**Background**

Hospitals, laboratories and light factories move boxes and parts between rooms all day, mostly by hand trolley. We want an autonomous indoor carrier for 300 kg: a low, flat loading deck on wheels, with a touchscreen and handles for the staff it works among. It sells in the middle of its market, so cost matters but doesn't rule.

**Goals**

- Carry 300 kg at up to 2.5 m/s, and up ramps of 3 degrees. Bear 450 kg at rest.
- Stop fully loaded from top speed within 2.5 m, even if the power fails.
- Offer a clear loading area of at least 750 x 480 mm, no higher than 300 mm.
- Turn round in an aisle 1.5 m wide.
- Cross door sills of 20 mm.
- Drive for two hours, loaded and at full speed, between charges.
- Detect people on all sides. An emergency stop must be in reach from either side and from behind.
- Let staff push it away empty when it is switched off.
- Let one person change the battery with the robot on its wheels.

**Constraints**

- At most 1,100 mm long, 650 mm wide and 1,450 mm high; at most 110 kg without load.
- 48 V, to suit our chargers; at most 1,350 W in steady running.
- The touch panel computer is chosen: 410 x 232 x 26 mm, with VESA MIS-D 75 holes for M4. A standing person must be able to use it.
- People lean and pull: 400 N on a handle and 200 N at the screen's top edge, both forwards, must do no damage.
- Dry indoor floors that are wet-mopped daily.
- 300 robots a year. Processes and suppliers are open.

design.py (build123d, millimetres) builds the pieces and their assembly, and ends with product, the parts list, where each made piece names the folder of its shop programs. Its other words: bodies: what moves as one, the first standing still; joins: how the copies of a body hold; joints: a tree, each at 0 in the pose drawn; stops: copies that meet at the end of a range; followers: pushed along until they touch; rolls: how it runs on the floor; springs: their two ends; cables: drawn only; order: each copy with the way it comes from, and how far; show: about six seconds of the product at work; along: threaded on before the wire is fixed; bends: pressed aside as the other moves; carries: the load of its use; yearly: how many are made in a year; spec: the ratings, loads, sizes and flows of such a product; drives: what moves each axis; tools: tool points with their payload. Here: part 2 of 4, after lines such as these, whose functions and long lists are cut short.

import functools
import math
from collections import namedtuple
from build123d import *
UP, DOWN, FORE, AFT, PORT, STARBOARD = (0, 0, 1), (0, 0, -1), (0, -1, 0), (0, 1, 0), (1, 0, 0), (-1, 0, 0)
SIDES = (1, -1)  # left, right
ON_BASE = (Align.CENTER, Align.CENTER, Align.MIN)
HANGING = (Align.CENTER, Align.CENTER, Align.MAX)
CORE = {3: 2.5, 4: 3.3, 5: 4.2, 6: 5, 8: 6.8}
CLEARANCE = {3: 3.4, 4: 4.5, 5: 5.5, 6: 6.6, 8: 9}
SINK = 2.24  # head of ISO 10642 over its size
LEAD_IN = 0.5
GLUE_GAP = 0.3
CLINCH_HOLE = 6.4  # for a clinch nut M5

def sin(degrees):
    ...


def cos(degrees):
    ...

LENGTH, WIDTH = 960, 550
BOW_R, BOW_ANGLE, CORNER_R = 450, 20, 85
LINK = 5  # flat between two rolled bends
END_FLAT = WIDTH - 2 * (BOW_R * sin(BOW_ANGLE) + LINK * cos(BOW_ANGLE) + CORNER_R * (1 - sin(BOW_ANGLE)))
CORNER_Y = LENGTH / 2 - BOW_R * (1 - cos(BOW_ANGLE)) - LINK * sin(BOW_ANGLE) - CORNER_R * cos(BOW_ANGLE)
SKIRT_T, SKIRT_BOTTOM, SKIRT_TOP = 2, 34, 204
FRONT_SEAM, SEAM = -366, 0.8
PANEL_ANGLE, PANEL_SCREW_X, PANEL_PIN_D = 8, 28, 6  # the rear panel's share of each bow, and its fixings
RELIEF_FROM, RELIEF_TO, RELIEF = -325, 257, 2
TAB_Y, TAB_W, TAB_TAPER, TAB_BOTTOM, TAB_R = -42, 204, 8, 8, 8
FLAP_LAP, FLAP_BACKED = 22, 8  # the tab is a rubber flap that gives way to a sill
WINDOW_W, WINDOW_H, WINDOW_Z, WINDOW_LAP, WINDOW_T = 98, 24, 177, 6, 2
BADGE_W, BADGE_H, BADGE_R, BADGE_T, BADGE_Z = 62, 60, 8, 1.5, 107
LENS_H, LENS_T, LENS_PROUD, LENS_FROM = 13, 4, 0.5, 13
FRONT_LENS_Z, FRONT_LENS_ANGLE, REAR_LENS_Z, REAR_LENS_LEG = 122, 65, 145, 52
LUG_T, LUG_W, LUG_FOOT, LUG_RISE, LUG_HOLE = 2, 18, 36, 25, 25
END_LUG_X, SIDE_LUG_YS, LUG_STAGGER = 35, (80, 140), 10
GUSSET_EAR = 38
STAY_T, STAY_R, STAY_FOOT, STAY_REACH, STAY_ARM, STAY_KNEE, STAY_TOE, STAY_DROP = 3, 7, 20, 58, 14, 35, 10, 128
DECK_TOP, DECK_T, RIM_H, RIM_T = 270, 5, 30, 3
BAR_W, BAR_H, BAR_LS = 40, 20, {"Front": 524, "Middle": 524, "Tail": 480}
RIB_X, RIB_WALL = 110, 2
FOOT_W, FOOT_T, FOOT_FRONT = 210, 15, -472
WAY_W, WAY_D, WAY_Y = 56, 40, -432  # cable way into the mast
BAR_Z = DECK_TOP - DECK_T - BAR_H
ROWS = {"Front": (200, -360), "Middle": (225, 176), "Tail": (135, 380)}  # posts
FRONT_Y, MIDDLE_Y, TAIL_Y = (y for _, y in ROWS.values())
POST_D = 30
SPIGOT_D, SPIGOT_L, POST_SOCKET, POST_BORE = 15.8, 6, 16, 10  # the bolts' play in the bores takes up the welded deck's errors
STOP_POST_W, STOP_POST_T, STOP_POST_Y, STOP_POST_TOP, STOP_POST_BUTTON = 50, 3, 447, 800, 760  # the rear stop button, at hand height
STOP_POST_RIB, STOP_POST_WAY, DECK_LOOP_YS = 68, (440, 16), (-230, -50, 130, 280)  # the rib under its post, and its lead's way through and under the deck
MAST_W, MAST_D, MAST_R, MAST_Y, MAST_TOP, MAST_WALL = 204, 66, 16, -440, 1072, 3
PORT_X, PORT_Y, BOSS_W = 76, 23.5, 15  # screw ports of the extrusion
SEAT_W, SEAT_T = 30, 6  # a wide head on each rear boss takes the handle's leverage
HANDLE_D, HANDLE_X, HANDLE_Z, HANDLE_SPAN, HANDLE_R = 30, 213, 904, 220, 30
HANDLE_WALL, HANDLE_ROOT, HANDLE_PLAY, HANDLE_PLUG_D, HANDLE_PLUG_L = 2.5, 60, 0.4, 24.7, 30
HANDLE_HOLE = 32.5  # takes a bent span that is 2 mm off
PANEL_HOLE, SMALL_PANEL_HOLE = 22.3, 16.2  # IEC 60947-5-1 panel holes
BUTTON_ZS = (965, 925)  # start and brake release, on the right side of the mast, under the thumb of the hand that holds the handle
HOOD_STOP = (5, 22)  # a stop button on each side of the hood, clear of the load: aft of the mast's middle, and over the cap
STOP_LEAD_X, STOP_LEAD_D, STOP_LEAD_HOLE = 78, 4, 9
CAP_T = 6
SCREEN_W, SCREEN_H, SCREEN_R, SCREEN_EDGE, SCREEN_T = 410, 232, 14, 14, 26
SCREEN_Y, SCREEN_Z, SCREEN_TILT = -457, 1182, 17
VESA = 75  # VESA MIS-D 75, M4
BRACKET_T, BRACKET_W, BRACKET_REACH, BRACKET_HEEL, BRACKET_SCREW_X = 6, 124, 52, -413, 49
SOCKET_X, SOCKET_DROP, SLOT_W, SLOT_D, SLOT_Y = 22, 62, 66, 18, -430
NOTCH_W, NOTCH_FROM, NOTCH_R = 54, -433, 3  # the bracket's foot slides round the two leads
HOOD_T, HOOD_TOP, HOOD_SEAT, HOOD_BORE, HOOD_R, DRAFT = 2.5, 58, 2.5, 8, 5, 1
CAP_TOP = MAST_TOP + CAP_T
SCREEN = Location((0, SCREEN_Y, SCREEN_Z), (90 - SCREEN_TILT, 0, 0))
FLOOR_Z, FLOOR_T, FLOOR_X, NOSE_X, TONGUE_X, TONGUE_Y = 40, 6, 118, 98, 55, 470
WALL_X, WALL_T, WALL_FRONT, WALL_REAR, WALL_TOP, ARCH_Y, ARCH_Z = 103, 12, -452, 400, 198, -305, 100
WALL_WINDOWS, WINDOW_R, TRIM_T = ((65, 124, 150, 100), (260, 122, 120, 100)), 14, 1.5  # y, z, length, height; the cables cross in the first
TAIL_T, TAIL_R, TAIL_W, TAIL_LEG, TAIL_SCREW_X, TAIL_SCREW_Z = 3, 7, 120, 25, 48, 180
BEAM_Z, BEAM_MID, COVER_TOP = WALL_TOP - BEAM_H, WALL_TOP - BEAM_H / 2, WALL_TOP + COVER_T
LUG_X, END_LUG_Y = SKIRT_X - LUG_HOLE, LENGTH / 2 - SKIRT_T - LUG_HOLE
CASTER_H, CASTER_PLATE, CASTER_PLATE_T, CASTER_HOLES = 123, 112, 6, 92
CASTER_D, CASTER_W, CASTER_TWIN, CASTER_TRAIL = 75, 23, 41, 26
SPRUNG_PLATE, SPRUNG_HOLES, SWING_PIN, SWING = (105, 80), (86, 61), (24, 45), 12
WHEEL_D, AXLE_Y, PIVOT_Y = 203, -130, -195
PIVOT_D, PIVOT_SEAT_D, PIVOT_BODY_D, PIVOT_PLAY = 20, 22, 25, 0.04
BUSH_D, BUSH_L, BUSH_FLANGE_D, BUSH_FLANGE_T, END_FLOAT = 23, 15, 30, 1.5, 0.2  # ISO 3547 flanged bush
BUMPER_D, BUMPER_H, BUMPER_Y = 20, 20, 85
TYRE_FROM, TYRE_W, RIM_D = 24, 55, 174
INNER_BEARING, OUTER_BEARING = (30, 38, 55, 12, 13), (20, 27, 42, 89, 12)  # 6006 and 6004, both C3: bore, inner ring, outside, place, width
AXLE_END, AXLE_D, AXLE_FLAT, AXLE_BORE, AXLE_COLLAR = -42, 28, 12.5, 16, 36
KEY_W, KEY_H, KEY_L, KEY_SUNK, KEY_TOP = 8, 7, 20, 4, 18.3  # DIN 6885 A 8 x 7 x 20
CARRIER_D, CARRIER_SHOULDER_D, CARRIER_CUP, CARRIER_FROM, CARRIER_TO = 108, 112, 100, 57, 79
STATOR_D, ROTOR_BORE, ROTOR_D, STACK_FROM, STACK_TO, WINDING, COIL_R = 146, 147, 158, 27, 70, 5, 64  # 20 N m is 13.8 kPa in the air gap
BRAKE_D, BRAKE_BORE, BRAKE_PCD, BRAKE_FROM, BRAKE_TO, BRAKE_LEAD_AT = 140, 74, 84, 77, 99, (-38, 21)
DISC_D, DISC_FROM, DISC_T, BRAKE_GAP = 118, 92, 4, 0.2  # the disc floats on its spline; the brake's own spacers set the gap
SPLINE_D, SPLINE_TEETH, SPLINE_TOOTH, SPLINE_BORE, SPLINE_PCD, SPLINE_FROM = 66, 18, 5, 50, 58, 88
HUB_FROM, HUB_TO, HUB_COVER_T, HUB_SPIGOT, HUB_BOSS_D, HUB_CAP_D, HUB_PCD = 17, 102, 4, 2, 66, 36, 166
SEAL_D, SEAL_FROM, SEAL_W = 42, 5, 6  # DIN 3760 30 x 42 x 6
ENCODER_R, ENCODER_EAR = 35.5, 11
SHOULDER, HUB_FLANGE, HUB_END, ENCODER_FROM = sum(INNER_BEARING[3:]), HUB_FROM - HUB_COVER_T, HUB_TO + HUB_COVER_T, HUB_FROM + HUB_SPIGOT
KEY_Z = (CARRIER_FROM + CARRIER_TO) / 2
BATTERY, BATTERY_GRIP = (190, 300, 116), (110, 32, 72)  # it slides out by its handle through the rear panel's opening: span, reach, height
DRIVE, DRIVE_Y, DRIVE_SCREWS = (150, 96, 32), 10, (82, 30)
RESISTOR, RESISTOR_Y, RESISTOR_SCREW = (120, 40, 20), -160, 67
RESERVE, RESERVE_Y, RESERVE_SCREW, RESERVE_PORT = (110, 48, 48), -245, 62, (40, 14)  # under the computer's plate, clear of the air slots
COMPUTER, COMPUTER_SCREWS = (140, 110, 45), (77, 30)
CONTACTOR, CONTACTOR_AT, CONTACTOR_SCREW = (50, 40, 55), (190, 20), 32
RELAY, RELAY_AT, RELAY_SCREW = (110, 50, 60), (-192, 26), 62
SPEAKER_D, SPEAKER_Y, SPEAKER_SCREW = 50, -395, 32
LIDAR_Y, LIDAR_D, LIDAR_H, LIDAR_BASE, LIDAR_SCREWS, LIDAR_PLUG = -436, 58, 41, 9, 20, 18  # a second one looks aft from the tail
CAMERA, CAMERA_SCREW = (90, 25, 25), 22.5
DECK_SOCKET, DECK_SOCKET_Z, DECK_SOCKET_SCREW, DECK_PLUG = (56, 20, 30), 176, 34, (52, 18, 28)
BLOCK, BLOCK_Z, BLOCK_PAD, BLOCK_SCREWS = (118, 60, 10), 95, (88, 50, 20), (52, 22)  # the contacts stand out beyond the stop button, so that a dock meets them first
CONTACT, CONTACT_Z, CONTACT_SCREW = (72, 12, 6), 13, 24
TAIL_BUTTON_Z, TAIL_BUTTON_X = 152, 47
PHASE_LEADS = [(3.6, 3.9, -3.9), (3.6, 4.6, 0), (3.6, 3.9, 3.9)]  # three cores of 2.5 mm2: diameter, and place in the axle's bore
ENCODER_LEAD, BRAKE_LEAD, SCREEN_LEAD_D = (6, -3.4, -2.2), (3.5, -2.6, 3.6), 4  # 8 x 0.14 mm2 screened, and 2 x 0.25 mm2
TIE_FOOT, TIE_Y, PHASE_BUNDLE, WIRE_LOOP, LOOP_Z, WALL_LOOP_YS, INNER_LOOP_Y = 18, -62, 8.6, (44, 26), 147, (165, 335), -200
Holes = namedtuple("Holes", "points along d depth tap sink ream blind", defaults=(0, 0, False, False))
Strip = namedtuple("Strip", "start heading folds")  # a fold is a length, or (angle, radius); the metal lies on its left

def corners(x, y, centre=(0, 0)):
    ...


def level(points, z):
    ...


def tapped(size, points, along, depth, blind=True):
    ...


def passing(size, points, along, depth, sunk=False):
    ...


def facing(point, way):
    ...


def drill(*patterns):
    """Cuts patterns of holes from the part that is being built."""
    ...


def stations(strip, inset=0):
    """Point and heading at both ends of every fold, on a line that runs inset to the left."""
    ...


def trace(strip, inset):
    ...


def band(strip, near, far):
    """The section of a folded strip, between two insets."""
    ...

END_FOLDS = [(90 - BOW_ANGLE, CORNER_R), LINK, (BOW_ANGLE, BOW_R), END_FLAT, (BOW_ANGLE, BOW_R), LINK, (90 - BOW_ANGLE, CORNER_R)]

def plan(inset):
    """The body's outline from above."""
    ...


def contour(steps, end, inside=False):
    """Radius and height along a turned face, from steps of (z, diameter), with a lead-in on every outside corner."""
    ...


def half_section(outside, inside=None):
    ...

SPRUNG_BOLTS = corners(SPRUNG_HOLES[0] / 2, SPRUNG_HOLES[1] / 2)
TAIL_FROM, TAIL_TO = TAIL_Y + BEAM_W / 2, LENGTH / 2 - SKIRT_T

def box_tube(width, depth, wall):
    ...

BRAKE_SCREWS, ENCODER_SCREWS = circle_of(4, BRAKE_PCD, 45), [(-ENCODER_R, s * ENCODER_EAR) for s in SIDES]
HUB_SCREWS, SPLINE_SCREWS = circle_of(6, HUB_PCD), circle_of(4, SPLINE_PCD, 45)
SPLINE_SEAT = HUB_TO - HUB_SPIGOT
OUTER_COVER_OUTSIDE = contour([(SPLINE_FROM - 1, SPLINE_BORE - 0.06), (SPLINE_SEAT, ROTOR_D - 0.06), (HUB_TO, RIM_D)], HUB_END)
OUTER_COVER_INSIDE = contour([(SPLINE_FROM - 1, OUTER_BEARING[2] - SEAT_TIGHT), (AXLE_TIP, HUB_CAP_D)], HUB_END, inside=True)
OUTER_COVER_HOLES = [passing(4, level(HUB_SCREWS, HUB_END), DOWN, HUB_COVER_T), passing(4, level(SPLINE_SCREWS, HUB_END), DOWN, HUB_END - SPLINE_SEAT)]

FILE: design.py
def make_outer_hub_cover():
    """Its boss holds the outer bearing and pilots the brake's splined hub."""
    with BuildPart() as cover:
        revolve(half_section(OUTER_COVER_OUTSIDE, OUTER_COVER_INSIDE), Axis.Z)
        drill(*OUTER_COVER_HOLES)
    return cover.part


# Deck and posts

POST_H = BAR_Z - WALL_TOP
POST_OUTSIDE = contour([(-SPIGOT_L, SPIGOT_D), (0, POST_D)], POST_H)
POST_INSIDE = [(POST_BORE / 2, -SPIGOT_L), (POST_BORE / 2, POST_H)]


def make_post():
    """A spacer, clamped between beam and deck by a bolt from below."""
    with BuildPart() as post:
        revolve(half_section(POST_OUTSIDE, POST_INSIDE), Axis.Z)
    return post.part


MAST_PORTS = corners(PORT_X, PORT_Y, (0, MAST_Y))


def make_deck_plate():
    with BuildPart() as plate:
        with BuildSketch():
            add(plan(RIM_T + 0.1))
            with Locations((0, WAY_Y)):
                RectangleRounded(WAY_W, WAY_D, 8, mode=Mode.SUBTRACT)
            with Locations((0, STOP_POST_WAY[0])):
                Circle(STOP_POST_WAY[1] / 2, mode=Mode.SUBTRACT)
            with Locations(*MAST_PORTS):
                Circle(CLEARANCE[8] / 2, mode=Mode.SUBTRACT)
        extrude(amount=DECK_T)
    return plate.part


RIM_SEAM = 0.4
RIM_HALF = [(END_FLAT - RIM_SEAM) / 2, *END_FOLDS[4:], 2 * CORNER_Y, *END_FOLDS[:3]]
RIM = Strip((-RIM_SEAM / 2, LENGTH / 2), 180, [*RIM_HALF, END_FLAT, *RIM_HALF[::-1]])


def make_deck_rim():
    with BuildPart() as rim:
        extrude(band(RIM, 0, RIM_T), amount=RIM_H, dir=UP)
    return rim.part


def bar_holes(row):
    return [tapped(8, [(s * ROWS[row][0], 0, 0) for s in SIDES], UP, BAR_H, blind=False)]


def deck_bar(row):
    with BuildPart() as bar:
        Box(BAR_LS[row], BAR_W, BAR_H, align=ON_BASE)
        drill(*bar_holes(row))
    return bar.part


def make_front_deck_bar():
    return deck_bar("Front")


def make_middle_deck_bar():
    return deck_bar("Middle")


def make_tail_deck_bar():
    return deck_bar("Tail")


LONG_RIB, SHORT_RIB = MIDDLE_Y - FRONT_Y - BAR_W, TAIL_Y - MIDDLE_Y - BAR_W


def make_long_rib():
    """Solid, because the pair carries the mast's leverage as well as the load."""
    with BuildPart() as rib:
        Box(BAR_W, LONG_RIB, BAR_H)
    return rib.part


def make_short_rib():
    with BuildPart() as rib:
        with BuildSketch(Plane.XZ):
            add(box_tube(BAR_W, BAR_H, RIB_WALL))
        extrude(amount=SHORT_RIB / 2, both=True)
    return rib.part


STOP_POST_RIB_Y = TAIL_FROM + STOP_POST_RIB / 2
STOP_POST_RIB_HOLES = [Holes([(0, STOP_POST_WAY[0] - STOP_POST_RIB_Y, 0)], UP, STOP_POST_WAY[1], BAR_H)]
STOP_POST_HOLES = [Holes([(0, STOP_POST_W / 2, STOP_POST_BUTTON - DECK_TOP)], FORE, PANEL_HOLE, STOP_POST_T + 1)]


def make_stop_post_rib():
    """Takes the leverage of the rear stop button's post into the tail bar."""
    with BuildPart() as rib:
        Box(STOP_POST_W, STOP_POST_RIB, BAR_H, align=ON_BASE)
        drill(*STOP_POST_RIB_HOLES)
    return rib.part


def make_stop_post():
    with BuildPart() as post:
        with BuildSketch():
            RectangleRounded(STOP_POST_W, STOP_POST_W, 5)
            RectangleRounded(STOP_POST_W - 2 * STOP_POST_T, STOP_POST_W - 2 * STOP_POST_T, 2, mode=Mode.SUBTRACT)
        extrude(amount=STOP_POST_TOP - DECK_TOP)
        drill(*STOP_POST_HOLES)
    return post.part


def make_stop_post_cap():
    room = STOP_POST_W - 2 * STOP_POST_T - 0.1
    with BuildPart() as cap:
        with BuildSketch():
            RectangleRounded(STOP_POST_W, STOP_POST_W, 5)
        extrude(amount=3)
        with BuildSketch():
            RectangleRounded(room, room, 2)
        extrude(amount=-10)
    return cap.part


FOOT_REAR = FRONT_Y - BAR_W / 2
FOOT_HOLES = [passing(8, level(corners(PORT_X, PORT_Y), 0), UP, FOOT_T)]


def make_mast_foot():
    with BuildPart() as foot:
        with BuildSketch():
            with Locations((0, (FOOT_FRONT + FOOT_REAR) / 2 - MAST_Y)):
                RectangleRounded(FOOT_W, FOOT_REAR - FOOT_FRONT, 8)
            with Locations((0, WAY_Y - WAY_D / 2 - MAST_Y)):  # the notch keeps the cables from being pinched
                RectangleRounded(WAY_W, 2 * FOOT_W, 8, align=(Align.CENTER, Align.MIN), mode=Mode.SUBTRACT)
        extrude(amount=FOOT_T)
        drill(*FOOT_HOLES)
    return foot.part


# Mast

MAST_L, SEAT_Y = MAST_TOP - DECK_TOP, HANDLE_D / 2 + HANDLE_PLAY
HANDLE_LEGS = [HANDLE_Z + s * HANDLE_SPAN / 2 for s in SIDES]
MAST_HOLES = [
    *[Holes([(s * MAST_W / 2, HANDLE_PLAY, z - DECK_TOP) for z in HANDLE_LEGS], (-s, 0, 0), HANDLE_HOLE, MAST_WALL + 3, blind=True) for s in SIDES],  # to a depth stop, short of the seats
    passing(6, [(s * PORT_X, MAST_D / 2, z - DECK_TOP) for s in SIDES for z in HANDLE_LEGS], FORE, (MAST_D - HANDLE_D) / 2 + 1),
    Holes([(-MAST_W / 2, 0, z - DECK_TOP) for z in BUTTON_ZS], PORT, PANEL_HOLE, MAST_WALL + 1),
    tapped(8, level(corners(PORT_X, PORT_Y), 0), UP, 23),
    tapped(6, level(corners(PORT_X, PORT_Y), MAST_L), DOWN, 17),
]


def mast_section():
    with BuildSketch() as room:
        RectangleRounded(MAST_W - 2 * MAST_WALL, MAST_D - 2 * MAST_WALL, MAST_R - MAST_WALL)
        with Locations(*corners(PORT_X, SEAT_Y + MAST_D / 4)):  # bosses, which also cradle the handles
            RectangleRounded(BOSS_W, MAST_D / 2, 3, mode=Mode.SUBTRACT)
        with Locations(*[(s * PORT_X, SEAT_Y + SEAT_T / 2) for s in SIDES]):
            RectangleRounded(SEAT_W, SEAT_T, 1, mode=Mode.SUBTRACT)
        roots = [v for v in room.vertices() if abs(abs(v.X) - PORT_X) < BOSS_W / 2 + 0.01]
        fillet([v for v in roots if abs(abs(v.Y) + MAST_WALL - MAST_D / 2) < 0.01 or abs(v.Y - SEAT_Y - SEAT_T) < 0.01], 1)
    with BuildSketch() as section:
        RectangleRounded(MAST_W, MAST_D, MAST_R)
        add(room.sketch, mode=Mode.SUBTRACT)
        with Locations(*corners(PORT_X, PORT_Y)):
            Circle(CORE[6] / 2, mode=Mode.SUBTRACT)
    return section.sketch


def make_mast():
    with BuildPart() as mast:
        extrude(mast_section(), amount=MAST_L)
        drill(*MAST_HOLES)
    return mast.part


HANDLE_HOLES = [passing(6, [(PORT_X, HANDLE_D / 2, s * HANDLE_SPAN / 2) for s in SIDES], FORE, HANDLE_WALL + 2)]


def make_handle():
    with BuildPart() as handle:
        with BuildLine(Plane.XZ) as path:
            FilletPolyline((HANDLE_ROOT, -HANDLE_SPAN / 2), (HANDLE_X, -HANDLE_SPAN / 2), (HANDLE_X, HANDLE_SPAN / 2), (HANDLE_ROOT, HANDLE_SPAN / 2), radius=HANDLE_R)
        with BuildSketch(Plane((HANDLE_ROOT, 0, -HANDLE_SPAN / 2), z_dir=PORT)):
            Circle(HANDLE_D / 2)
            Circle(HANDLE_D / 2 - HANDLE_WALL, mode=Mode.SUBTRACT)
        sweep(path=path.line)
        drill(*HANDLE_HOLES)
    return handle.part


PLUG_OUTSIDE = [(HANDLE_PLUG_D / 2, 0), *contour([(0, HANDLE_PLUG_D)], HANDLE_PLUG_L)[2:]]
PLUG_HOLES = [tapped(6, [(HANDLE_PLUG_D / 2, 0, PORT_X - HANDLE_ROOT)], STARBOARD, 12)]


def make_handle_plug():
    with BuildPart() as plug:
        revolve(half_section(PLUG_OUTSIDE), Axis.Z)
        drill(*PLUG_HOLES)
    return plug.part


def make_mast_grommet():
    """Fills the cap's slot and carries the weight of the screen's two leads, which are pushed in through its slits."""
    with BuildPart() as grommet:
        with BuildSketch():
            SlotOverall(SLOT_W - 0.2, SLOT_D - 0.2)
            with Locations(*[(s * SOCKET_X, 0) for s in SIDES]):
                Circle(SCREEN_LEAD_D / 2, mode=Mode.SUBTRACT)
                Rectangle(1, SLOT_D, align=(Align.CENTER, Align.MIN), mode=Mode.SUBTRACT)
        extrude(amount=CAP_T)
    return grommet.part


BRACKET_FEET = [(s * BRACKET_SCREW_X, SLOT_Y - MAST_Y) for s in SIDES]
STOP_LEADS = [(s * STOP_LEAD_X, HOOD_STOP[0]) for s in SIDES]
CAP_HOLES = [passing(6, level(corners(PORT_X, PORT_Y), CAP_T), DOWN, CAP_T, sunk=True), passing(6, level(BRACKET_FEET, CAP_T), DOWN, CAP_T), Holes(level(STOP_LEADS, CAP_T), DOWN, STOP_LEAD_HOLE, CAP_T, sink=STOP_LEAD_HOLE + 2 * LEAD_IN)]


def make_mast_cap():
    with BuildPart() as cap:
        with BuildSketch():
            RectangleRounded(MAST_W, MAST_D, MAST_R)
            with Locations((0, SLOT_Y - MAST_Y)):
                SlotOverall(SLOT_W, SLOT_D, mode=Mode.SUBTRACT)
        extrude(amount=CAP_T)
        drill(*CAP_HOLES)
    return cap.part


HEAD = Pos(0, MAST_Y, CAP_TOP)  # origin of the bracket
BACK = Plane(HEAD.inverse() * SCREEN * Pos(0, 0, -SCREEN_T))  # the screen's back, seen from there
BEHIND = tuple(-BACK.z_dir)
BRACKET_SETBACK = 2 * BRACKET_T * math.tan(math.radians((90 + SCREEN_TILT) / 2))
BRACKET_DROP = BACK.origin.Z / cos(SCREEN_TILT)
BRACKET_TIP = BACK.from_local_coords((0, BRACKET_REACH))
BRACKET_KNEE = BACK.from_local_coords((0, -BRACKET_DROP)).Y
BRACKET = Strip((BRACKET_TIP.Y, BRACKET_TIP.Z), 270 - SCREEN_TILT, [BRACKET_REACH + BRACKET_DROP - BRACKET_SETBACK, (90 + SCREEN_TILT, 2 * BRACKET_T), BRACKET_HEEL - MAST_Y - BRACKET_KNEE - BRACKET_SETBACK])
HOOD_SCREWS = [(s * BRACKET_SCREW_X, -SOCKET_DROP) for s in SIDES]
BRACKET_CUT_HOLES = [passing(4, [BACK.from_local_coords(p) for p in corners(VESA / 2, VESA / 2)], BEHIND, BRACKET_T)]
BRACKET_HOLES = [tapped(4, [BACK.from_local_coords(p) for p in HOOD_SCREWS], BEHIND, BRACKET_T, blind=False), tapped(6, level(BRACKET_FEET, 0), UP, BRACKET_T, blind=False)]
BRACKET_SLOT = Plane(BACK.from_local_coords((0, -SOCKET_DROP)), x_dir=PORT, z_dir=BEHIND)
BRACKET_NOTCH, NOTCH_L = Plane((0, BRACKET_HEEL - MAST_Y, 0)), 2 * (BRACKET_HEEL - NOTCH_FROM)


def make_screen_bracket():
    with BuildPart() as bracket:
        with BuildSketch(Plane.YZ):
            add(band(BRACKET, 0, BRACKET_T))
        extrude(amount=BRACKET_W / 2, both=True)
        with BuildSketch(BRACKET_SLOT):
            SlotOverall(SLOT_W, SLOT_D)
        extrude(amount=BRACKET_T, mode=Mode.SUBTRACT)
        with BuildSketch(BRACKET_NOTCH):
            RectangleRounded(NOTCH_W, NOTCH_L, NOTCH_R)
        extrude(amount=BRACKET_T, mode=Mode.SUBTRACT)
        drill(*BRACKET_CUT_HOLES, *BRACKET_HOLES)
    return bracket.part


ON_CAP = Plane(BACK.location.inverse())  # the cap's top, seen from the screen's back
HOOD_RIM = Plane.XY.offset(-0.5)


def hood_body(inset):
    """The hood as a solid: the mast's section, with draft at the sides and the top."""
    half, rear = MAST_W / 2 - inset, MAST_D / 2 - inset
    narrow = half - (MAST_D - inset) * math.tan(math.radians(DRAFT))
    with BuildPart() as body:
        with BuildSketch(ON_CAP) as section:
            Polygon((-half, -MAST_D / 2), (half, -MAST_D / 2), (narrow, rear), (-narrow, rear), align=None)
            fillet(section.vertices().group_by(Axis.Y)[-1], MAST_R - inset)
        extrude(amount=SCREEN_H)
        split(bisect_by=Plane((0, HOOD_TOP - inset, 0), z_dir=(0, cos(3 * DRAFT), -sin(3 * DRAFT))), keep=Keep.BOTTOM)
        fillet(body.faces().sort_by(Axis.Y)[-1].edges().filter_by(lambda edge: edge.center().Z < 5), HOOD_R - inset)
        split(bisect_by=HOOD_RIM, keep=Keep.BOTTOM)
    return body.part


def hood_cones(depth, d, taper):
    with BuildPart() as cones:
        with BuildSketch(Plane.XY.offset(-BRACKET_T - depth)):
            with Locations(*HOOD_SCREWS):
                Circle(d / 2)
        extrude(amount=-MAST_D, taper=-taper)
        fillet(cones.edges().group_by(Axis.Z)[-1], 0.4)
    return cones.part


def moulded_hood():
    with BuildPart() as hood:
        add(hood_body(0))
        add(hood_body(HOOD_T), mode=Mode.SUBTRACT)
        add(hood_cones(0, HOOD_BORE + 2 * HOOD_T - 1, DRAFT) & hood_body(0))
        fillet([edge for edge in hood.edges() if 5 < abs(edge.bounding_box().center().X) < BRACKET_SCREW_X + 1 and edge.is_closed and edge.center().Z < -10], 1)
        add(hood_cones(HOOD_SEAT, HOOD_BORE, DRAFT), mode=Mode.SUBTRACT)
        drill(passing(4, level(HOOD_SCREWS, -BRACKET_T), DOWN, HOOD_SEAT))
    return hood.part


HOOD_SIDE_X = MAST_W / 2 - (MAST_D / 2 + HOOD_STOP[0]) * math.tan(math.radians(DRAFT))
HOOD_SIDES = [Plane(ON_CAP.location * facing((s * HOOD_SIDE_X, *HOOD_STOP), (s * cos(DRAFT), sin(DRAFT), 0))) for s in SIDES]
HOOD_HOLES = [Holes([side.origin], -side.z_dir, SMALL_PANEL_HOLE, HOOD_T + 1) for side in HOOD_SIDES]


def make_hood():
    with BuildPart() as hood:
        add(moulded_hood())
        drill(*HOOD_HOLES)
    return hood.part


# Skirts and lights; the rear panel and the rear lights are drawn facing forward, and turned round

FRONT_LEG, SIDE_FROM = CORNER_Y + FRONT_SEAM - SEAM / 2, FRONT_SEAM + SEAM / 2
FRONT_SKIRT = Strip((-WIDTH / 2, FRONT_LEG - CORNER_Y), -90, [FRONT_LEG, *END_FOLDS, FRONT_LEG])
SIDE_SKIRT = Strip((WIDTH / 2, SIDE_FROM), 90, [CORNER_Y - SIDE_FROM, *END_FOLDS[:2], (BOW_ANGLE - PANEL_ANGLE - math.degrees(SEAM / BOW_R), BOW_R)])
REAR_PANEL = Strip((-END_FLAT / 2 - BOW_R * sin(PANEL_ANGLE), BOW_R * (1 - cos(PANEL_ANGLE)) - LENGTH / 2), -PANEL_ANGLE, [(PANEL_ANGLE, BOW_R), END_FLAT, (PANEL_ANGLE, BOW_R)])


def corner_run(start, folds):
    """A run along the outline, from an angle on the left bow on through the corner."""
    return Strip((END_FLAT / 2 + BOW_R * sin(start), BOW_R * (1 - cos(start)) - LENGTH / 2), start, [(BOW_ANGLE - start, BOW_R), LINK, *folds])


FRONT_LIGHT = corner_run(LENS_FROM, [(FRONT_LENS_ANGLE, CORNER_R)])
REAR_LIGHT = corner_run(LENS_FROM, [(90 - BOW_ANGLE, CORNER_R), REAR_LENS_LEG])
LEFT_AND_RIGHT = (Rot(0, 0, 0), Rot(0, 180, 0))


def light_slot(run, height):
    """A round-ended slot that follows a run, square to the skirt."""
    with BuildPart() as slot:
        extrude(band(run, -3, 6), amount=height / 2, both=True)
        for at, heading in (stations(run, -3)[0], stations(run, -3)[-1]):
            with Locations(Plane(at, x_dir=UP, z_dir=(-sin(heading), cos(heading), 0))):
                Cylinder(height / 2, 9, align=ON_BASE)
    return slot.part


FRONT_LIGHTS = [Pos(0, 0, FRONT_LENS_Z) * turn for turn in LEFT_AND_RIGHT]
REAR_LIGHTS = [Pos(0, 0, REAR_LENS_Z) * Rot(0, 0, 180) * turn for turn in LEFT_AND_RIGHT[::-1]]


def end_skirt(strip, openings):
    with BuildPart() as skirt:
        with BuildSketch(Plane.XY.offset(SKIRT_BOTTOM)):
            add(band(strip, 0, SKIRT_T))
        extrude(amount=SKIRT_TOP - SKIRT_BOTTOM)
        with BuildSketch(Plane.XZ.offset(LENGTH / 2)):
            add(openings)
        extrude(amount=-SKIRT_T, mode=Mode.SUBTRACT)
    return skirt.part


def front_openings():
    with BuildSketch() as openings:
        with Locations((0, WINDOW_Z)):
            SlotOverall(WINDOW_W, WINDOW_H)
    return openings.sketch


TAIL_BUTTON_XS = (0, TAIL_BUTTON_X, -TAIL_BUTTON_X)  # stop, main switch, charge socket


def rear_openings():
    with BuildSketch() as openings:
        with Locations(*[(x, TAIL_BUTTON_Z) for x in TAIL_BUTTON_XS]):
            Circle(PANEL_HOLE / 2)
        with Locations(*[(s * PANEL_SCREW_X, TAIL_SCREW_Z) for s in SIDES]):
            Circle(CLEARANCE[5] / 2)
        with Locations((0, BLOCK_Z)):
            RectangleRounded(BLOCK_PAD[0] + 0.6, BLOCK_PAD[1] + 0.6, 8.3)
        with Locations(*corners(*BLOCK_SCREWS, (0, BLOCK_Z))):
            Circle(CLEARANCE[4] / 2)
    return openings.sketch


def make_front_skirt():
    with BuildPart() as skirt:
        add(end_skirt(FRONT_SKIRT, front_openings()))
        slot = light_slot(FRONT_LIGHT, LENS_H + 2 * GLUE_GAP)
        add([place * slot for place in FRONT_LIGHTS], mode=Mode.SUBTRACT)
    return skirt.part


def make_rear_panel():
    return end_skirt(REAR_PANEL, rear_openings())


HEM = SKIRT_BOTTOM + RELIEF


def side_outline(rear):
    """A side skirt seen from the side, in y and z."""
    with BuildSketch() as outline:
        Polygon((SIDE_FROM, SKIRT_TOP), (SIDE_FROM, SKIRT_BOTTOM), (RELIEF_FROM, SKIRT_BOTTOM), (RELIEF_FROM + RELIEF, HEM), (RELIEF_TO - RELIEF, HEM), (RELIEF_TO, SKIRT_BOTTOM), (rear, SKIRT_BOTTOM), (rear, SKIRT_TOP), align=None)
    return outline.sketch


def make_side_flap():
    """Flush with the skirt, and lapped behind it; z = 0 is the skirt's inner face and y = 0 its hem."""
    drop = HEM - TAB_BOTTOM
    with BuildPart() as flap:
        with BuildSketch() as tab:
            Polygon((-TAB_W / 2, 0), (TAB_TAPER - TAB_W / 2, -drop), (TAB_W / 2 - TAB_TAPER, -drop), (TAB_W / 2, 0), align=None)
            fillet(tab.vertices().group_by(Axis.Y)[0], TAB_R)
        extrude(amount=SKIRT_T, dir=UP)
        with BuildSketch():
            with Locations((0, (FLAP_LAP - FLAP_BACKED) / 2)):
                RectangleRounded(TAB_W - TAB_TAPER, FLAP_LAP + FLAP_BACKED, 3)
        extrude(amount=-SKIRT_T)
    return flap.part


def make_left_skirt():
    with BuildPart() as skirt:
        extrude(band(SIDE_SKIRT, 0, SKIRT_T), amount=SKIRT_TOP, dir=UP)
        with BuildSketch(Plane.YZ):
            add(side_outline(LENGTH / 2))
        extrude(amount=WIDTH, mode=Mode.INTERSECT)
        add(REAR_LIGHTS[0] * light_slot(REAR_LIGHT, LENS_H + 2 * GLUE_GAP), mode=Mode.SUBTRACT)
    return skirt.part


def make_right_skirt():
    with BuildPart() as skirt:
        add(make_left_skirt())
        mirror(about=Plane.YZ, mode=Mode.REPLACE)
    return skirt.part


LUG = Strip((LUG_HOLE - LUG_FOOT, -LUG_T), 0, [LUG_FOOT - 2 * LUG_T, (90, 2 * LUG_T), LUG_RISE - 2 * LUG_T])
LUG_HOLES = [Holes([(0, 0, -LUG_T)], UP, CLINCH_HOLE, LUG_T)]


def make_skirt_lug():
    with BuildPart() as lug:
        with BuildSketch(Plane.YZ):
            add(band(LUG, 0, LUG_T))
        extrude(amount=LUG_W / 2, both=True)
        drill(*LUG_HOLES)
    return lug.part


STAY_Y = FRONT_Y + LUG_STAGGER
STAY = Strip((STAY_FOOT / 2 + STAY_R, -STAY_DROP), 90, [STAY_DROP - STAY_R, (90, STAY_R), STAY_FOOT])
STAY_HOLES = [Holes([(0, 0, 0)], DOWN, CLINCH_HOLE, STAY_T)]


def stay_outline(top):
    """The left stay seen from the front; its arm passes over the caster's pad."""
    tip, knee, toe = (LUG_HOLE - reach for reach in (STAY_REACH, STAY_KNEE, STAY_TOE))
    with BuildSketch() as outline:
        Polygon((LUG_HOLE, top), (tip, top), (tip, -STAY_ARM), (knee, -STAY_ARM), (toe, -STAY_DROP), (LUG_HOLE, -STAY_DROP), align=None)
        fillet(outline.vertices().filter_by_position(Axis.X, knee, toe), 6)
    return outline.sketch


def make_left_skirt_stay():
    """Hangs a side skirt's front end under the beam, and backs it down to the hem, where the caster leaves no room for the floor."""
    with BuildPart() as stay:
        with BuildSketch(Plane.YZ):
            add(band(STAY, 0, STAY_T))
        extrude(amount=STAY_REACH, both=True)
        with BuildSketch(Plane.XZ):
            add(stay_outline(STAY_T))
        extrude(amount=2 * STAY_FOOT, both=True, mode=Mode.INTERSECT)
        drill(*STAY_HOLES)
    return stay.part


def make_right_skirt_stay():
    with BuildPart() as stay:
        add(make_left_skirt_stay())
        mirror(about=Plane.YZ, mode=Mode.REPLACE)
    return stay.part


GUSSET_SCREW = (LUG_X, FRONT_Y - LUG_STAGGER)


def make_skirt_gusset():
    edge = Strip(*stations(FRONT_LIGHT)[2], [(90 - BOW_ANGLE, CORNER_R), CORNER_Y + FRONT_Y - 1])
    toe, heel = stations(edge, SKIRT_T)[0][0], stations(edge, SKIRT_T)[-1][0]
    with BuildPart() as gusset:
        with BuildSketch():
            with BuildLine():
                trace(edge, SKIRT_T)
                Polyline(heel, heel - Vector(GUSSET_EAR, 0), stations(edge, SKIRT_T + 14)[0][0], toe)
            make_face()
            with Locations(GUSSET_SCREW):
                Circle(CLINCH_HOLE / 2, mode=Mode.SUBTRACT)
        extrude(amount=LUG_T / 2, both=True)
    return gusset.part


def lens(run):
    with BuildPart() as part:
        extrude(band(Strip((-WIDTH / 2, -CORNER_Y), -90, [*END_FOLDS, CORNER_Y]), -LENS_PROUD, LENS_T - LENS_PROUD), amount=LENS_H, both=True)
        add(light_slot(run, LENS_H), mode=Mode.INTERSECT)
    return part.part


def make_front_lens():
    return lens(FRONT_LIGHT)


def make_rear_lens():
    return lens(REAR_LIGHT)


def make_camera_window():
    with BuildPart() as window:
        with BuildSketch():
            SlotOverall(WINDOW_W + 2 * WINDOW_LAP, WINDOW_H + 2 * WINDOW_LAP)
        extrude(amount=WINDOW_T)
    return window.part


def make_badge():
    with BuildPart() as badge:
        with BuildSketch():
            RectangleRounded(BADGE_W, BADGE_H, BADGE_R)
        extrude(amount=BADGE_T)
    return badge.part


CONTACT_SCREWS = corners(CONTACT_SCREW, CONTACT_Z)
BLOCK_HOLES = [passing(4, level(CONTACT_SCREWS, BLOCK_PAD[2]), DOWN, BLOCK[2] + BLOCK_PAD[2]), tapped(4, level(corners(*BLOCK_SCREWS), 0), DOWN, BLOCK[2], blind=False)]


def make_contact_block():
    with BuildPart() as block:
        with BuildSketch():
            RectangleRounded(*BLOCK[:2], 4)
        extrude(amount=-BLOCK[2])
        with BuildSketch():
            RectangleRounded(*BLOCK_PAD[:2], 8)
        extrude(amount=BLOCK_PAD[2])
        drill(*BLOCK_HOLES)
    return block.part


CONTACT_HOLES = [tapped(4, [(s * CONTACT_SCREW, 0, 0) for s in SIDES], UP, CONTACT[2], blind=False)]


def make_charge_contact():
    with BuildPart() as contact:
        with BuildSketch():
            SlotOverall(*CONTACT[:2])
        extrude(amount=CONTACT[2])
        drill(*CONTACT_HOLES)
    return contact.part


# Bought parts

HEADS = {"ISO4762": {3: (5.5, 3), 4: (7, 4), 5: (8.5, 5), 6: (10, 6), 8: (13, 8)}, "ISO7380": {3: (5.7, 1.65), 4: (7.6, 2.2), 5: (9.5, 2.75), 6: (10.5, 3.3), 8: (14, 4.4)}}


@functools.cache
def make_screw(standard, size, length):
    r, tip = size / 2, min(0.12 * size, 0.6)
    if standard == "ISO10642":
        head = [(r, r - SINK * r), (SINK * r, 0)]
    elif standard == "ISO4026":
        head = [(r, 0)]
    else:
        d, h = HEADS[standard][size]
        head = [(r, 0), (d / 2, 0), *([(d / 2, 0.9 * h), (0.45 * d, h)] if standard == "ISO4762" else [(d / 2, 0.15 * h), (0.45 * d, 0.4 * h), (0.2 * d, h)])]
    with BuildPart() as screw:
        revolve(half_section([(r - tip, -length), (r, tip - length), *head]), Axis.Z)
        with BuildSketch(Plane.XY.offset(head[-1][1])):
            RegularPolygon((0.37 if standard == "ISO4762" else 0.26) * size, 6, major_radius=False)
        extrude(amount=-0.4 * size, mode=Mode.SUBTRACT)
    return screw.part


def make_ring(bore, outside, height, z=0):
    with BuildPart() as ring:
        with BuildSketch(Plane.XY.offset(z)):
            Circle(outside / 2)
            Circle(bore / 2, mode=Mode.SUBTRACT)
        extrude(amount=height)
    return ring.part


def make_bearing_ring(bore, outside, width):
    with BuildPart() as ring:
        add(make_ring(bore, outside, width))
        chamfer(ring.edges().filter_by(GeomType.CIRCLE), 0.3)
    return ring.part


def make_inner_ring(bearing):
    return make_bearing_ring(bearing[0], bearing[1], bearing[4])


def make_outer_ring(bearing):
    return make_bearing_ring(bearing[1] + 0.1, bearing[2], bearing[4])

def make_dowel(d, length):
    with BuildPart() as dowel:
        Cylinder(d / 2, length, align=ON_BASE)
        chamfer(dowel.edges().filter_by(GeomType.CIRCLE), 0.6)
    return dowel.part


def make_nut(size, flats, height, collar=0):
    with BuildPart() as nut:
        with BuildSketch():
            RegularPolygon(flats / 2, 6, major_radius=False)
        extrude(amount=height)
        if collar:
            Cylinder(0.45 * flats, height + collar, align=ON_BASE)
        Hole(size / 2)
    return nut.part


def make_clinch_nut():
    with BuildPart() as nut:
        Cylinder(4.35, 2, align=ON_BASE)
        Cylinder(CLINCH_HOLE / 2, 0.9, align=HANGING)
        Hole(2.5)
    return nut.part


def make_spacer(size, flats, height):
    with BuildPart() as spacer:
        with BuildSketch():
            RegularPolygon(flats / 2, 6, major_radius=False)
        extrude(amount=height)
        Cylinder(size / 2, FLOOR_T - 0.5, align=HANGING)
        with Locations((0, 0, height)):
            Hole(size / 2, 2 * size)
    return spacer.part


def make_bush():
    with BuildPart() as bush:
        Cylinder(BUSH_FLANGE_D / 2, BUSH_FLANGE_T, align=ON_BASE)
        Cylinder(BUSH_D / 2 + 0.02, BUSH_L, align=HANGING)
        Hole(PIVOT_D / 2 + 0.01)
    return bush.part


def make_bumper():
    with BuildPart() as bumper:
        Cylinder(BUMPER_D / 2, BUMPER_H, align=ON_BASE)
        Cylinder(3, 10, align=HANGING)
    return bumper.part


def make_key():
    with BuildPart() as key:
        with BuildSketch(Plane.YZ.offset(INNER_BEARING[0] / 2 - KEY_SUNK)):
            with Locations((0, KEY_Z)):
                SlotOverall(KEY_L, KEY_W, rotation=90)
        extrude(amount=KEY_H)
    return key.part


LEAD_Z, TERMINAL_R = 47, 40  # where the phase leads meet the stator


def make_stator():
    with BuildPart() as stator:
        add(make_ring(CARRIER_D, STATOR_D, STACK_TO - STACK_FROM, STACK_FROM))
        with BuildSketch(Plane.XY.offset(STACK_FROM - WINDING)):
            with PolarLocations(COIL_R, 27):  # 27 coils against 15 pole pairs
                RectangleRounded(14, 10, 3)
        extrude(amount=STACK_TO - STACK_FROM + 2 * WINDING)
        with Locations((TERMINAL_R, 0, STACK_FROM - WINDING)):  # the terminals reach round the carrier's rim
            Box(COIL_R - TERMINAL_R, 14, WINDING - 1, align=(Align.MIN, Align.CENTER, Align.MIN))
            Box(8, 14, LEAD_Z + 3 - STACK_FROM + WINDING, align=(Align.MIN, Align.CENTER, Align.MIN))
    return stator.part


def make_rotor():
    with BuildPart() as rotor:
        add(make_ring(ROTOR_BORE + 5, ROTOR_D - 0.06, STACK_TO - STACK_FROM, STACK_FROM))
        with BuildSketch(Plane.XY.offset(STACK_FROM)):
            with PolarLocations(ROTOR_BORE / 2, 30):
                Rectangle(3, 13, align=(Align.MIN, Align.CENTER))
        extrude(amount=STACK_TO - STACK_FROM)
    return rotor.part


def make_tyre():
    with BuildPart() as tyre:
        add(make_ring(RIM_D, WHEEL_D, TYRE_W, TYRE_FROM))
        fillet(tyre.edges().filter_by(GeomType.CIRCLE).sort_by(SortBy.RADIUS)[-2:], 5)
    return tyre.part


def spline(play):
    with BuildSketch() as section:
        Circle(SPLINE_D / 2 + play)
        with PolarLocations(SPLINE_D / 2, SPLINE_TEETH):
            Rectangle(SPLINE_TOOTH + 2 * play, SPLINE_TOOTH + 2 * play)
    return section.sketch


def make_brake():
    """Magnet body and armature, with the counter-plate on three spacers: the springs' force stays inside."""
    with BuildPart() as brake:
        add(make_ring(BRAKE_BORE, BRAKE_D, BRAKE_TO - BRAKE_FROM, BRAKE_FROM))
        with BuildSketch(Plane.XY.offset(DISC_FROM - BRAKE_GAP / 2)):
            Circle(BRAKE_D)
            with PolarLocations((BRAKE_D + DISC_D) / 4, 3):
                Circle(4, mode=Mode.SUBTRACT)
        extrude(amount=DISC_T + BRAKE_GAP, mode=Mode.SUBTRACT)
        drill(Holes(level(BRAKE_SCREWS, BRAKE_FROM), UP, 5, 11))
    return brake.part


def make_brake_disc():
    with BuildPart() as disc:
        with BuildSketch(Plane.XY.offset(DISC_FROM)):
            Circle(DISC_D / 2)
            add(spline(0.05), mode=Mode.SUBTRACT)
        extrude(amount=DISC_T)
    return disc.part


def make_brake_hub():
    with BuildPart() as hub:
        with BuildSketch(Plane.XY.offset(SPLINE_FROM)):
            add(spline(0))
            Circle(SPLINE_BORE / 2, mode=Mode.SUBTRACT)
        extrude(amount=SPLINE_SEAT - SPLINE_FROM)
        drill(Holes(level(SPLINE_SCREWS, SPLINE_FROM), UP, 4, SPLINE_SEAT - SPLINE_FROM))
    return hub.part


def make_encoder_head():
    with BuildPart() as head:
        with Locations((-ENCODER_R, 0, CARRIER_FROM)):
            Box(13, 14, CARRIER_FROM - SHOULDER - 0.8, align=HANGING)
            Box(8, 2 * ENCODER_EAR + 7, 3, align=HANGING)
        drill(passing(3, level(ENCODER_SCREWS, CARRIER_FROM), DOWN, 3))
    return head.part


def make_shaft_seal():
    lip, case, top = INNER_BEARING[0] / 2 - 0.4, SEAL_D / 2 + 0.1, SEAL_FROM + SEAL_W
    with BuildPart() as seal:
        with BuildSketch(Plane.XZ):
            Polygon((lip + 2, SEAL_FROM), (case, SEAL_FROM), (case, top), (case - 1.5, top), (case - 1.5, SEAL_FROM + 1.5), (lip + 3, SEAL_FROM + 1.5), (lip + 2.2, top), (lip + 0.8, top), (lip, top - 1), align=None)
        revolve(axis=Axis.Z)
    return seal.part


def make_axle_grommet():
    with BuildPart() as grommet:
        with BuildSketch(Plane.XY.offset(AXLE_END)):
            Circle(AXLE_BORE / 2 - 0.05)
            for d, x, y in (*PHASE_LEADS, ENCODER_LEAD, BRAKE_LEAD):
                with Locations((x, y)):
                    Circle(d / 2, mode=Mode.SUBTRACT)
        extrude(amount=8)
    return grommet.part


def make_cap_grommet():
    with BuildPart() as grommet:
        Cylinder(STOP_LEAD_HOLE / 2 + 1.5, 1.5, align=ON_BASE)
        Cylinder(STOP_LEAD_HOLE / 2 - 0.05, CAP_T, align=HANGING)
        Hole(STOP_LEAD_D / 2)
    return grommet.part


def make_lead_tie(d):
    """A cable tie on a stand-off with an adhesive foot."""
    with BuildPart() as tie:
        Box(TIE_FOOT, TIE_FOOT, 2, align=ON_BASE)
        Box(5, 5, DRIVE_PORT_Z, align=ON_BASE)
        with Locations(facing((0, 0, DRIVE_PORT_Z), AFT)):
            Cylinder(d / 2 + 1.2, 5)
            Cylinder(d / 2, 5, mode=Mode.SUBTRACT)
    return tie.part


def make_wire_saddle():
    with BuildPart() as saddle:
        with BuildSketch(Plane.XZ):
            with Locations((0, WIRE_LOOP[1] / 2 + 2)):
                RectangleRounded(WIRE_LOOP[0] + 4, WIRE_LOOP[1] + 4, 5)
                RectangleRounded(*WIRE_LOOP, 3, mode=Mode.SUBTRACT)
        extrude(amount=2.5, both=True)
        Box(TIE_FOOT, TIE_FOOT, 2, align=ON_BASE)
    return saddle.part


def make_window_trim():
    length, height = WALL_WINDOWS[0][2:]
    with BuildPart() as trim:
        with BuildSketch(Plane.YZ):
            RectangleRounded(length, height, WINDOW_R)
            RectangleRounded(length - 2 * TRIM_T, height - 2 * TRIM_T, WINDOW_R - TRIM_T, mode=Mode.SUBTRACT)
        extrude(amount=WALL_T / 2 + 1, both=True)
    return trim.part


def make_hub_cap():
    with BuildPart() as cap:
        with Locations((0, 0, HUB_END)):
            Cylinder(HUB_CAP_D / 2 - 0.05, 3, align=HANGING)
            Cylinder(HUB_CAP_D / 2 + 3, 1.5, align=ON_BASE)
    return cap.part


RACE_D, RACE_Z, KINGPIN_D, CASTER_AXLE_D, CASTER_LEG = 76, 108, 20, 12, 16


def kingpin(race_z):
    return half_section([(16, race_z - 17), (16, race_z - 12.1), (KINGPIN_D / 2, race_z - 12.1), (KINGPIN_D / 2, race_z), (RACE_D / 2, race_z), (RACE_D / 2, CASTER_H)])


def kingpin_room(race_z):
    return half_section([(16.5, race_z - 17.5), (16.5, race_z - 12), (KINGPIN_D / 2 + 0.05, race_z - 12), (KINGPIN_D / 2 + 0.05, race_z)])


def caster_axle():
    reach = (CASTER_TWIN + CASTER_W) / 2
    with BuildPart() as axle:
        with Locations(facing((0, -CASTER_TRAIL, CASTER_D / 2), PORT)):
            Cylinder(CASTER_AXLE_D / 2, 2 * reach - 2)
            Cylinder(10, CASTER_TWIN - CASTER_W - 0.2)
            with Locations((0, 0, reach - 2.4), (0, 0, 2.4 - reach)):
                Cylinder(14, 3)
    return axle.part


def make_caster_plate():
    with BuildPart() as plate:
        with BuildSketch(Plane.XY.offset(CASTER_H)):
            RectangleRounded(CASTER_PLATE, CASTER_PLATE, 10)
            with Locations(*corners(CASTER_HOLES / 2, CASTER_HOLES / 2)):
                Circle(CLEARANCE[8] / 2, mode=Mode.SUBTRACT)
        extrude(amount=-CASTER_PLATE_T)
        revolve(kingpin(RACE_Z), Axis.Z)
    return plate.part


def make_caster_fork():
    with BuildPart() as fork:
        with BuildSketch(Plane.YZ):
            with BuildLine():
                CenterArc((-CASTER_TRAIL, CASTER_D / 2), 16, 0, 360)
                Line((-RACE_D / 2 + 4, RACE_Z - 22), (RACE_D / 2 - 12, RACE_Z - 22))
            make_hull()
        extrude(amount=CASTER_LEG / 2, both=True)
        with Locations((0, 0, RACE_Z - 0.05)):
            Cylinder(RACE_D / 2, 23, align=HANGING)
        revolve(kingpin_room(RACE_Z), Axis.Z, mode=Mode.SUBTRACT)
        add(caster_axle())
    return fork.part


SPRUNG_RACE_Z, YOKE_Z, HEEL, SWING_PIN_D, BUFFER_Y, BUFFER_L = 114, 94, (16, 9), 10, -16, 36  # the heel of the swing arm, behind its pin and above and below it
ARM_TOP = SWING_PIN[1] + HEEL[1]


def make_sprung_caster_plate():
    with BuildPart() as plate:
        with BuildSketch(Plane.XY.offset(CASTER_H)):
            RectangleRounded(*SPRUNG_PLATE, 9)
            with Locations(*SPRUNG_BOLTS):
                Circle(CLEARANCE[8] / 2, mode=Mode.SUBTRACT)
        extrude(amount=-CASTER_PLATE_T)
        revolve(kingpin(SPRUNG_RACE_Z), Axis.Z)
    return plate.part


def make_sprung_caster_fork():
    y, z = SWING_PIN
    back, low = y + HEEL[0], z - HEEL[0] * sin(SWING) - HEEL[1] * cos(SWING)
    with BuildPart() as fork:
        with BuildSketch(Plane.YZ):
            Polygon((y - 10, low - 5), (back, low - 5), (back, ARM_TOP + 6), (y + 8, YOKE_Z + 1), (4, YOKE_Z + 1), (y - 10, ARM_TOP + 12), align=None)
        extrude(amount=CASTER_LEG / 2 + 5, both=True)
        with BuildSketch(Plane.YZ):  # the window in which the heel swings from stop to stop
            Polygon((0, 0), (back - 6, 0), (back - 6, low), (back + 1, low), (back + 1, ARM_TOP), (back - 6, ARM_TOP), (back - 6, YOKE_Z), (0, YOKE_Z), align=None)
        extrude(amount=CASTER_LEG / 2 + 0.1, both=True, mode=Mode.SUBTRACT)
        with Locations(facing((0, y, z), PORT)):
            Cylinder(SWING_PIN_D / 2, CASTER_LEG + 12)
        with Locations((0, 0, YOKE_Z)):
            Cylinder(RACE_D / 2, SPRUNG_RACE_Z - YOKE_Z - 0.05, align=ON_BASE)
        revolve(kingpin_room(SPRUNG_RACE_Z), Axis.Z, mode=Mode.SUBTRACT)
    return fork.part


def make_sprung_caster_arm():
    y, z = SWING_PIN
    nose, chin = -CASTER_TRAIL - 12, CASTER_D / 2 - 12
    with BuildPart() as arm:
        with BuildSketch(Plane.YZ):
            Polygon((nose, chin), (nose + 24, chin), (y - 8, z - HEEL[1]), (y + HEEL[0], z - HEEL[1]), (y + HEEL[0], ARM_TOP), (nose, ARM_TOP), align=None)
            with Locations(SWING_PIN):
                Circle(SWING_PIN_D / 2 + 0.04, mode=Mode.SUBTRACT)
        extrude(amount=CASTER_LEG / 2, both=True)
        add(caster_axle())
    return arm.part


def make_sprung_caster_buffer():
    with BuildPart() as buffer:
        with BuildSketch(Plane.XY.offset(YOKE_Z)):
            with Locations((0, BUFFER_Y)):
                RectangleRounded(CASTER_LEG, BUFFER_L, 5)
        extrude(amount=ARM_TOP - YOKE_Z - 0.3)
    return buffer.part


def make_caster_wheel():
    with BuildPart() as wheel:
        Cylinder(CASTER_D / 2, CASTER_W)
        fillet(wheel.edges().filter_by(GeomType.CIRCLE), 3)
        with Locations((0, 0, CASTER_W / 2)):
            CounterBoreHole(CASTER_AXLE_D / 2 + 0.04, 16, 4)
    return wheel.part


def make_unit(size, screws, sockets, fins=0):
    """A cased unit on a flange with holes for M4; sockets are (centre, size)."""
    with BuildPart() as unit:
        with BuildSketch():
            RectangleRounded(2 * max(x for x, _ in screws) + 11, size[1], 3)
            with Locations(*screws):
                Circle(CLEARANCE[4] / 2, mode=Mode.SUBTRACT)
        extrude(amount=3)
        with BuildSketch():
            RectangleRounded(*size[:2], 3)
        extrude(amount=size[2])
        if fins:
            with Locations((0, 0, size[2])), GridLocations(size[0] / (fins + 1), 0, fins, 1):
                Box(5, size[1], 8, align=HANGING, mode=Mode.SUBTRACT)
        for centre, block in sockets:
            with Locations(centre):
                Box(*block)
    return unit.part


PLUG = 6  # how far a socket stands out
DRIVE_MOTOR_X, DRIVE_ENCODER_X, DRIVE_PORT_Z, DRIVE_TOP_Y = 40, 16, 16, 34
DRIVE_TERMINALS = {"plus": 46, "minus": 62, "resistor": 0, "bus": -34, "enable": -58}
COMPUTER_PORT_Z = 22
COMPUTER_FRONT = {"screen": -10, "lidar": 28, "camera": -40, "speaker": 52}
COMPUTER_REAR = {"supply": 34, "bus": -34, "rear lidar": -12, "left antenna": 56, "right antenna": -56}
RELAY_TERMINALS = {
    "coil": (45, -14), "drive": (27, -14), "right stop": (9, -14), "start": (-9, -14), "release": (-27, -14), "front lidar": (-45, -14),
    "supply": (45, 14), "control": (18, 14), "left stop": (0, 14), "tail stop": (-18, 14), "rear lidar": (-45, 14),
}
CONTACTOR_TERMINALS = {"in": (14, -8), "out": (-14, -8), "coil": (0, 13)}  # the coil's plug also carries the mirror contact
BATTERY_TERMINALS, BATTERY_PORT_Z = {"plus": 66, "minus": 82, "bus": -76}, 98


def make_servo_drive():
    front = [((s * x, -DRIVE[1] / 2, DRIVE_PORT_Z), (w, 2 * PLUG, 14)) for s in SIDES for x, w in ((DRIVE_MOTOR_X, 22), (DRIVE_ENCODER_X, 14))]
    return make_unit(DRIVE, corners(*DRIVE_SCREWS), front + [((x, DRIVE_TOP_Y, DRIVE[2]), (14, 14, 2 * PLUG)) for x in DRIVE_TERMINALS.values()])


def make_computer():
    sockets = [((x, s * COMPUTER[1] / 2, COMPUTER_PORT_Z), (15, 2 * PLUG, 12)) for s, ports in ((-1, COMPUTER_FRONT), (1, COMPUTER_REAR)) for x in ports.values()]
    return make_unit(COMPUTER, corners(*COMPUTER_SCREWS), sockets, fins=13)


def make_contactor():
    return make_unit(CONTACTOR, [(s * CONTACTOR_SCREW, 0) for s in SIDES], [((*at, CONTACTOR[2]), (12, 10, 2 * PLUG)) for at in CONTACTOR_TERMINALS.values()])


def make_safety_relay():
    return make_unit(RELAY, [(s * RELAY_SCREW, 0) for s in SIDES], [((*at, RELAY[2]), (16, 10, 2 * PLUG)) for at in RELAY_TERMINALS.values()])


def make_braking_resistor():
    return make_unit(RESISTOR, [(s * RESISTOR_SCREW, 0) for s in SIDES], [((0, 0, RESISTOR[2]), (14, 14, 2 * PLUG))])


def make_reserve_battery():
    return make_unit(RESERVE, [(s * RESERVE_SCREW, 0) for s in SIDES], [((RESERVE_PORT[0], RESERVE[1] / 2, RESERVE_PORT[1]), (14, 2 * PLUG, 12))])


def make_deck_socket():
    with BuildPart() as socket:
        with BuildSketch():
            RectangleRounded(*DECK_SOCKET[:2], 2)
        extrude(amount=DECK_SOCKET[2])
        with Locations((0, DECK_SOCKET[1] / 2 - 1.5, BEAM_MID - DECK_SOCKET_Z)):
            Box(2 * DECK_SOCKET_SCREW + 12, 3, 14)
        with Locations((0, 0, DECK_SOCKET[2])):
            Box(DECK_PLUG[0] - 6, DECK_PLUG[1] - 6, 8, align=HANGING, mode=Mode.SUBTRACT)
        drill(passing(4, [(s * DECK_SOCKET_SCREW, DECK_SOCKET[1] / 2, BEAM_MID - DECK_SOCKET_Z) for s in SIDES], FORE, 3))
    return socket.part


def make_deck_plug():
    with BuildPart() as plug:
        with BuildSketch():
            RectangleRounded(*DECK_PLUG[:2], 4)
        extrude(amount=DECK_PLUG[2])
        Box(DECK_PLUG[0] - 6.2, DECK_PLUG[1] - 6.2, 7.5, align=HANGING)
    return plug.part


def make_speaker():
    return make_unit((SPEAKER_D, SPEAKER_D, 24), [(s * SPEAKER_SCREW, 0) for s in SIDES], [((0, 0, 24), (10, 8, 2 * PLUG))])


def make_battery():
    with BuildPart() as battery:
        Box(*BATTERY, align=ON_BASE)
        fillet(battery.edges(), 4)
        with Locations(*[(x, BATTERY[1] / 2, BATTERY_PORT_Z) for x in BATTERY_TERMINALS.values()]):
            Box(14, 2 * PLUG, 16)
        with BuildSketch(Plane.XY.offset(BATTERY_GRIP[2])):
            with Locations((0, BATTERY[1] / 2)):
                RectangleRounded(BATTERY_GRIP[0], 2 * BATTERY_GRIP[1], 14)
                RectangleRounded(BATTERY_GRIP[0] - 16, 2 * BATTERY_GRIP[1] - 16, 6, mode=Mode.SUBTRACT)
        extrude(amount=6, both=True)
    return battery.part


def make_lidar():
    r = LIDAR_D / 2
    with BuildPart() as lidar:
        with BuildSketch():
            RectangleRounded(LIDAR_D, LIDAR_D, 9)
        extrude(amount=LIDAR_BASE - 3)
        revolve(half_section([(r - 0.5, 0), (r - 0.5, LIDAR_BASE + 4), (r - 2, LIDAR_BASE + 4), (r - 3, LIDAR_H - 6), (r - 1.5, LIDAR_H - 6), (r - 1.5, LIDAR_H - 1), (r - 2.5, LIDAR_H)]), Axis.Z)
        with Locations((0, LIDAR_PLUG)):
            Cylinder(5, PLUG, align=HANGING)
        drill(Holes(level(corners(LIDAR_SCREWS, LIDAR_SCREWS), 0), UP, 3, 5))
    return lidar.part


def make_depth_camera():
    with BuildPart() as camera:
        with BuildSketch():
            SlotOverall(*CAMERA[:2])
        extrude(amount=CAMERA[2])
        with Locations(*[(x, 0, CAMERA[2]) for x in (-32, -17, 12, 32)]):  # colour lens, two infrared lenses, projector
            Hole(4.5, 1)
        with Locations((0, -4)):
            Box(11, 6, PLUG, align=HANGING)
        drill(Holes([(s * CAMERA_SCREW, 0, 0) for s in SIDES], UP, 3, 6))
    return camera.part
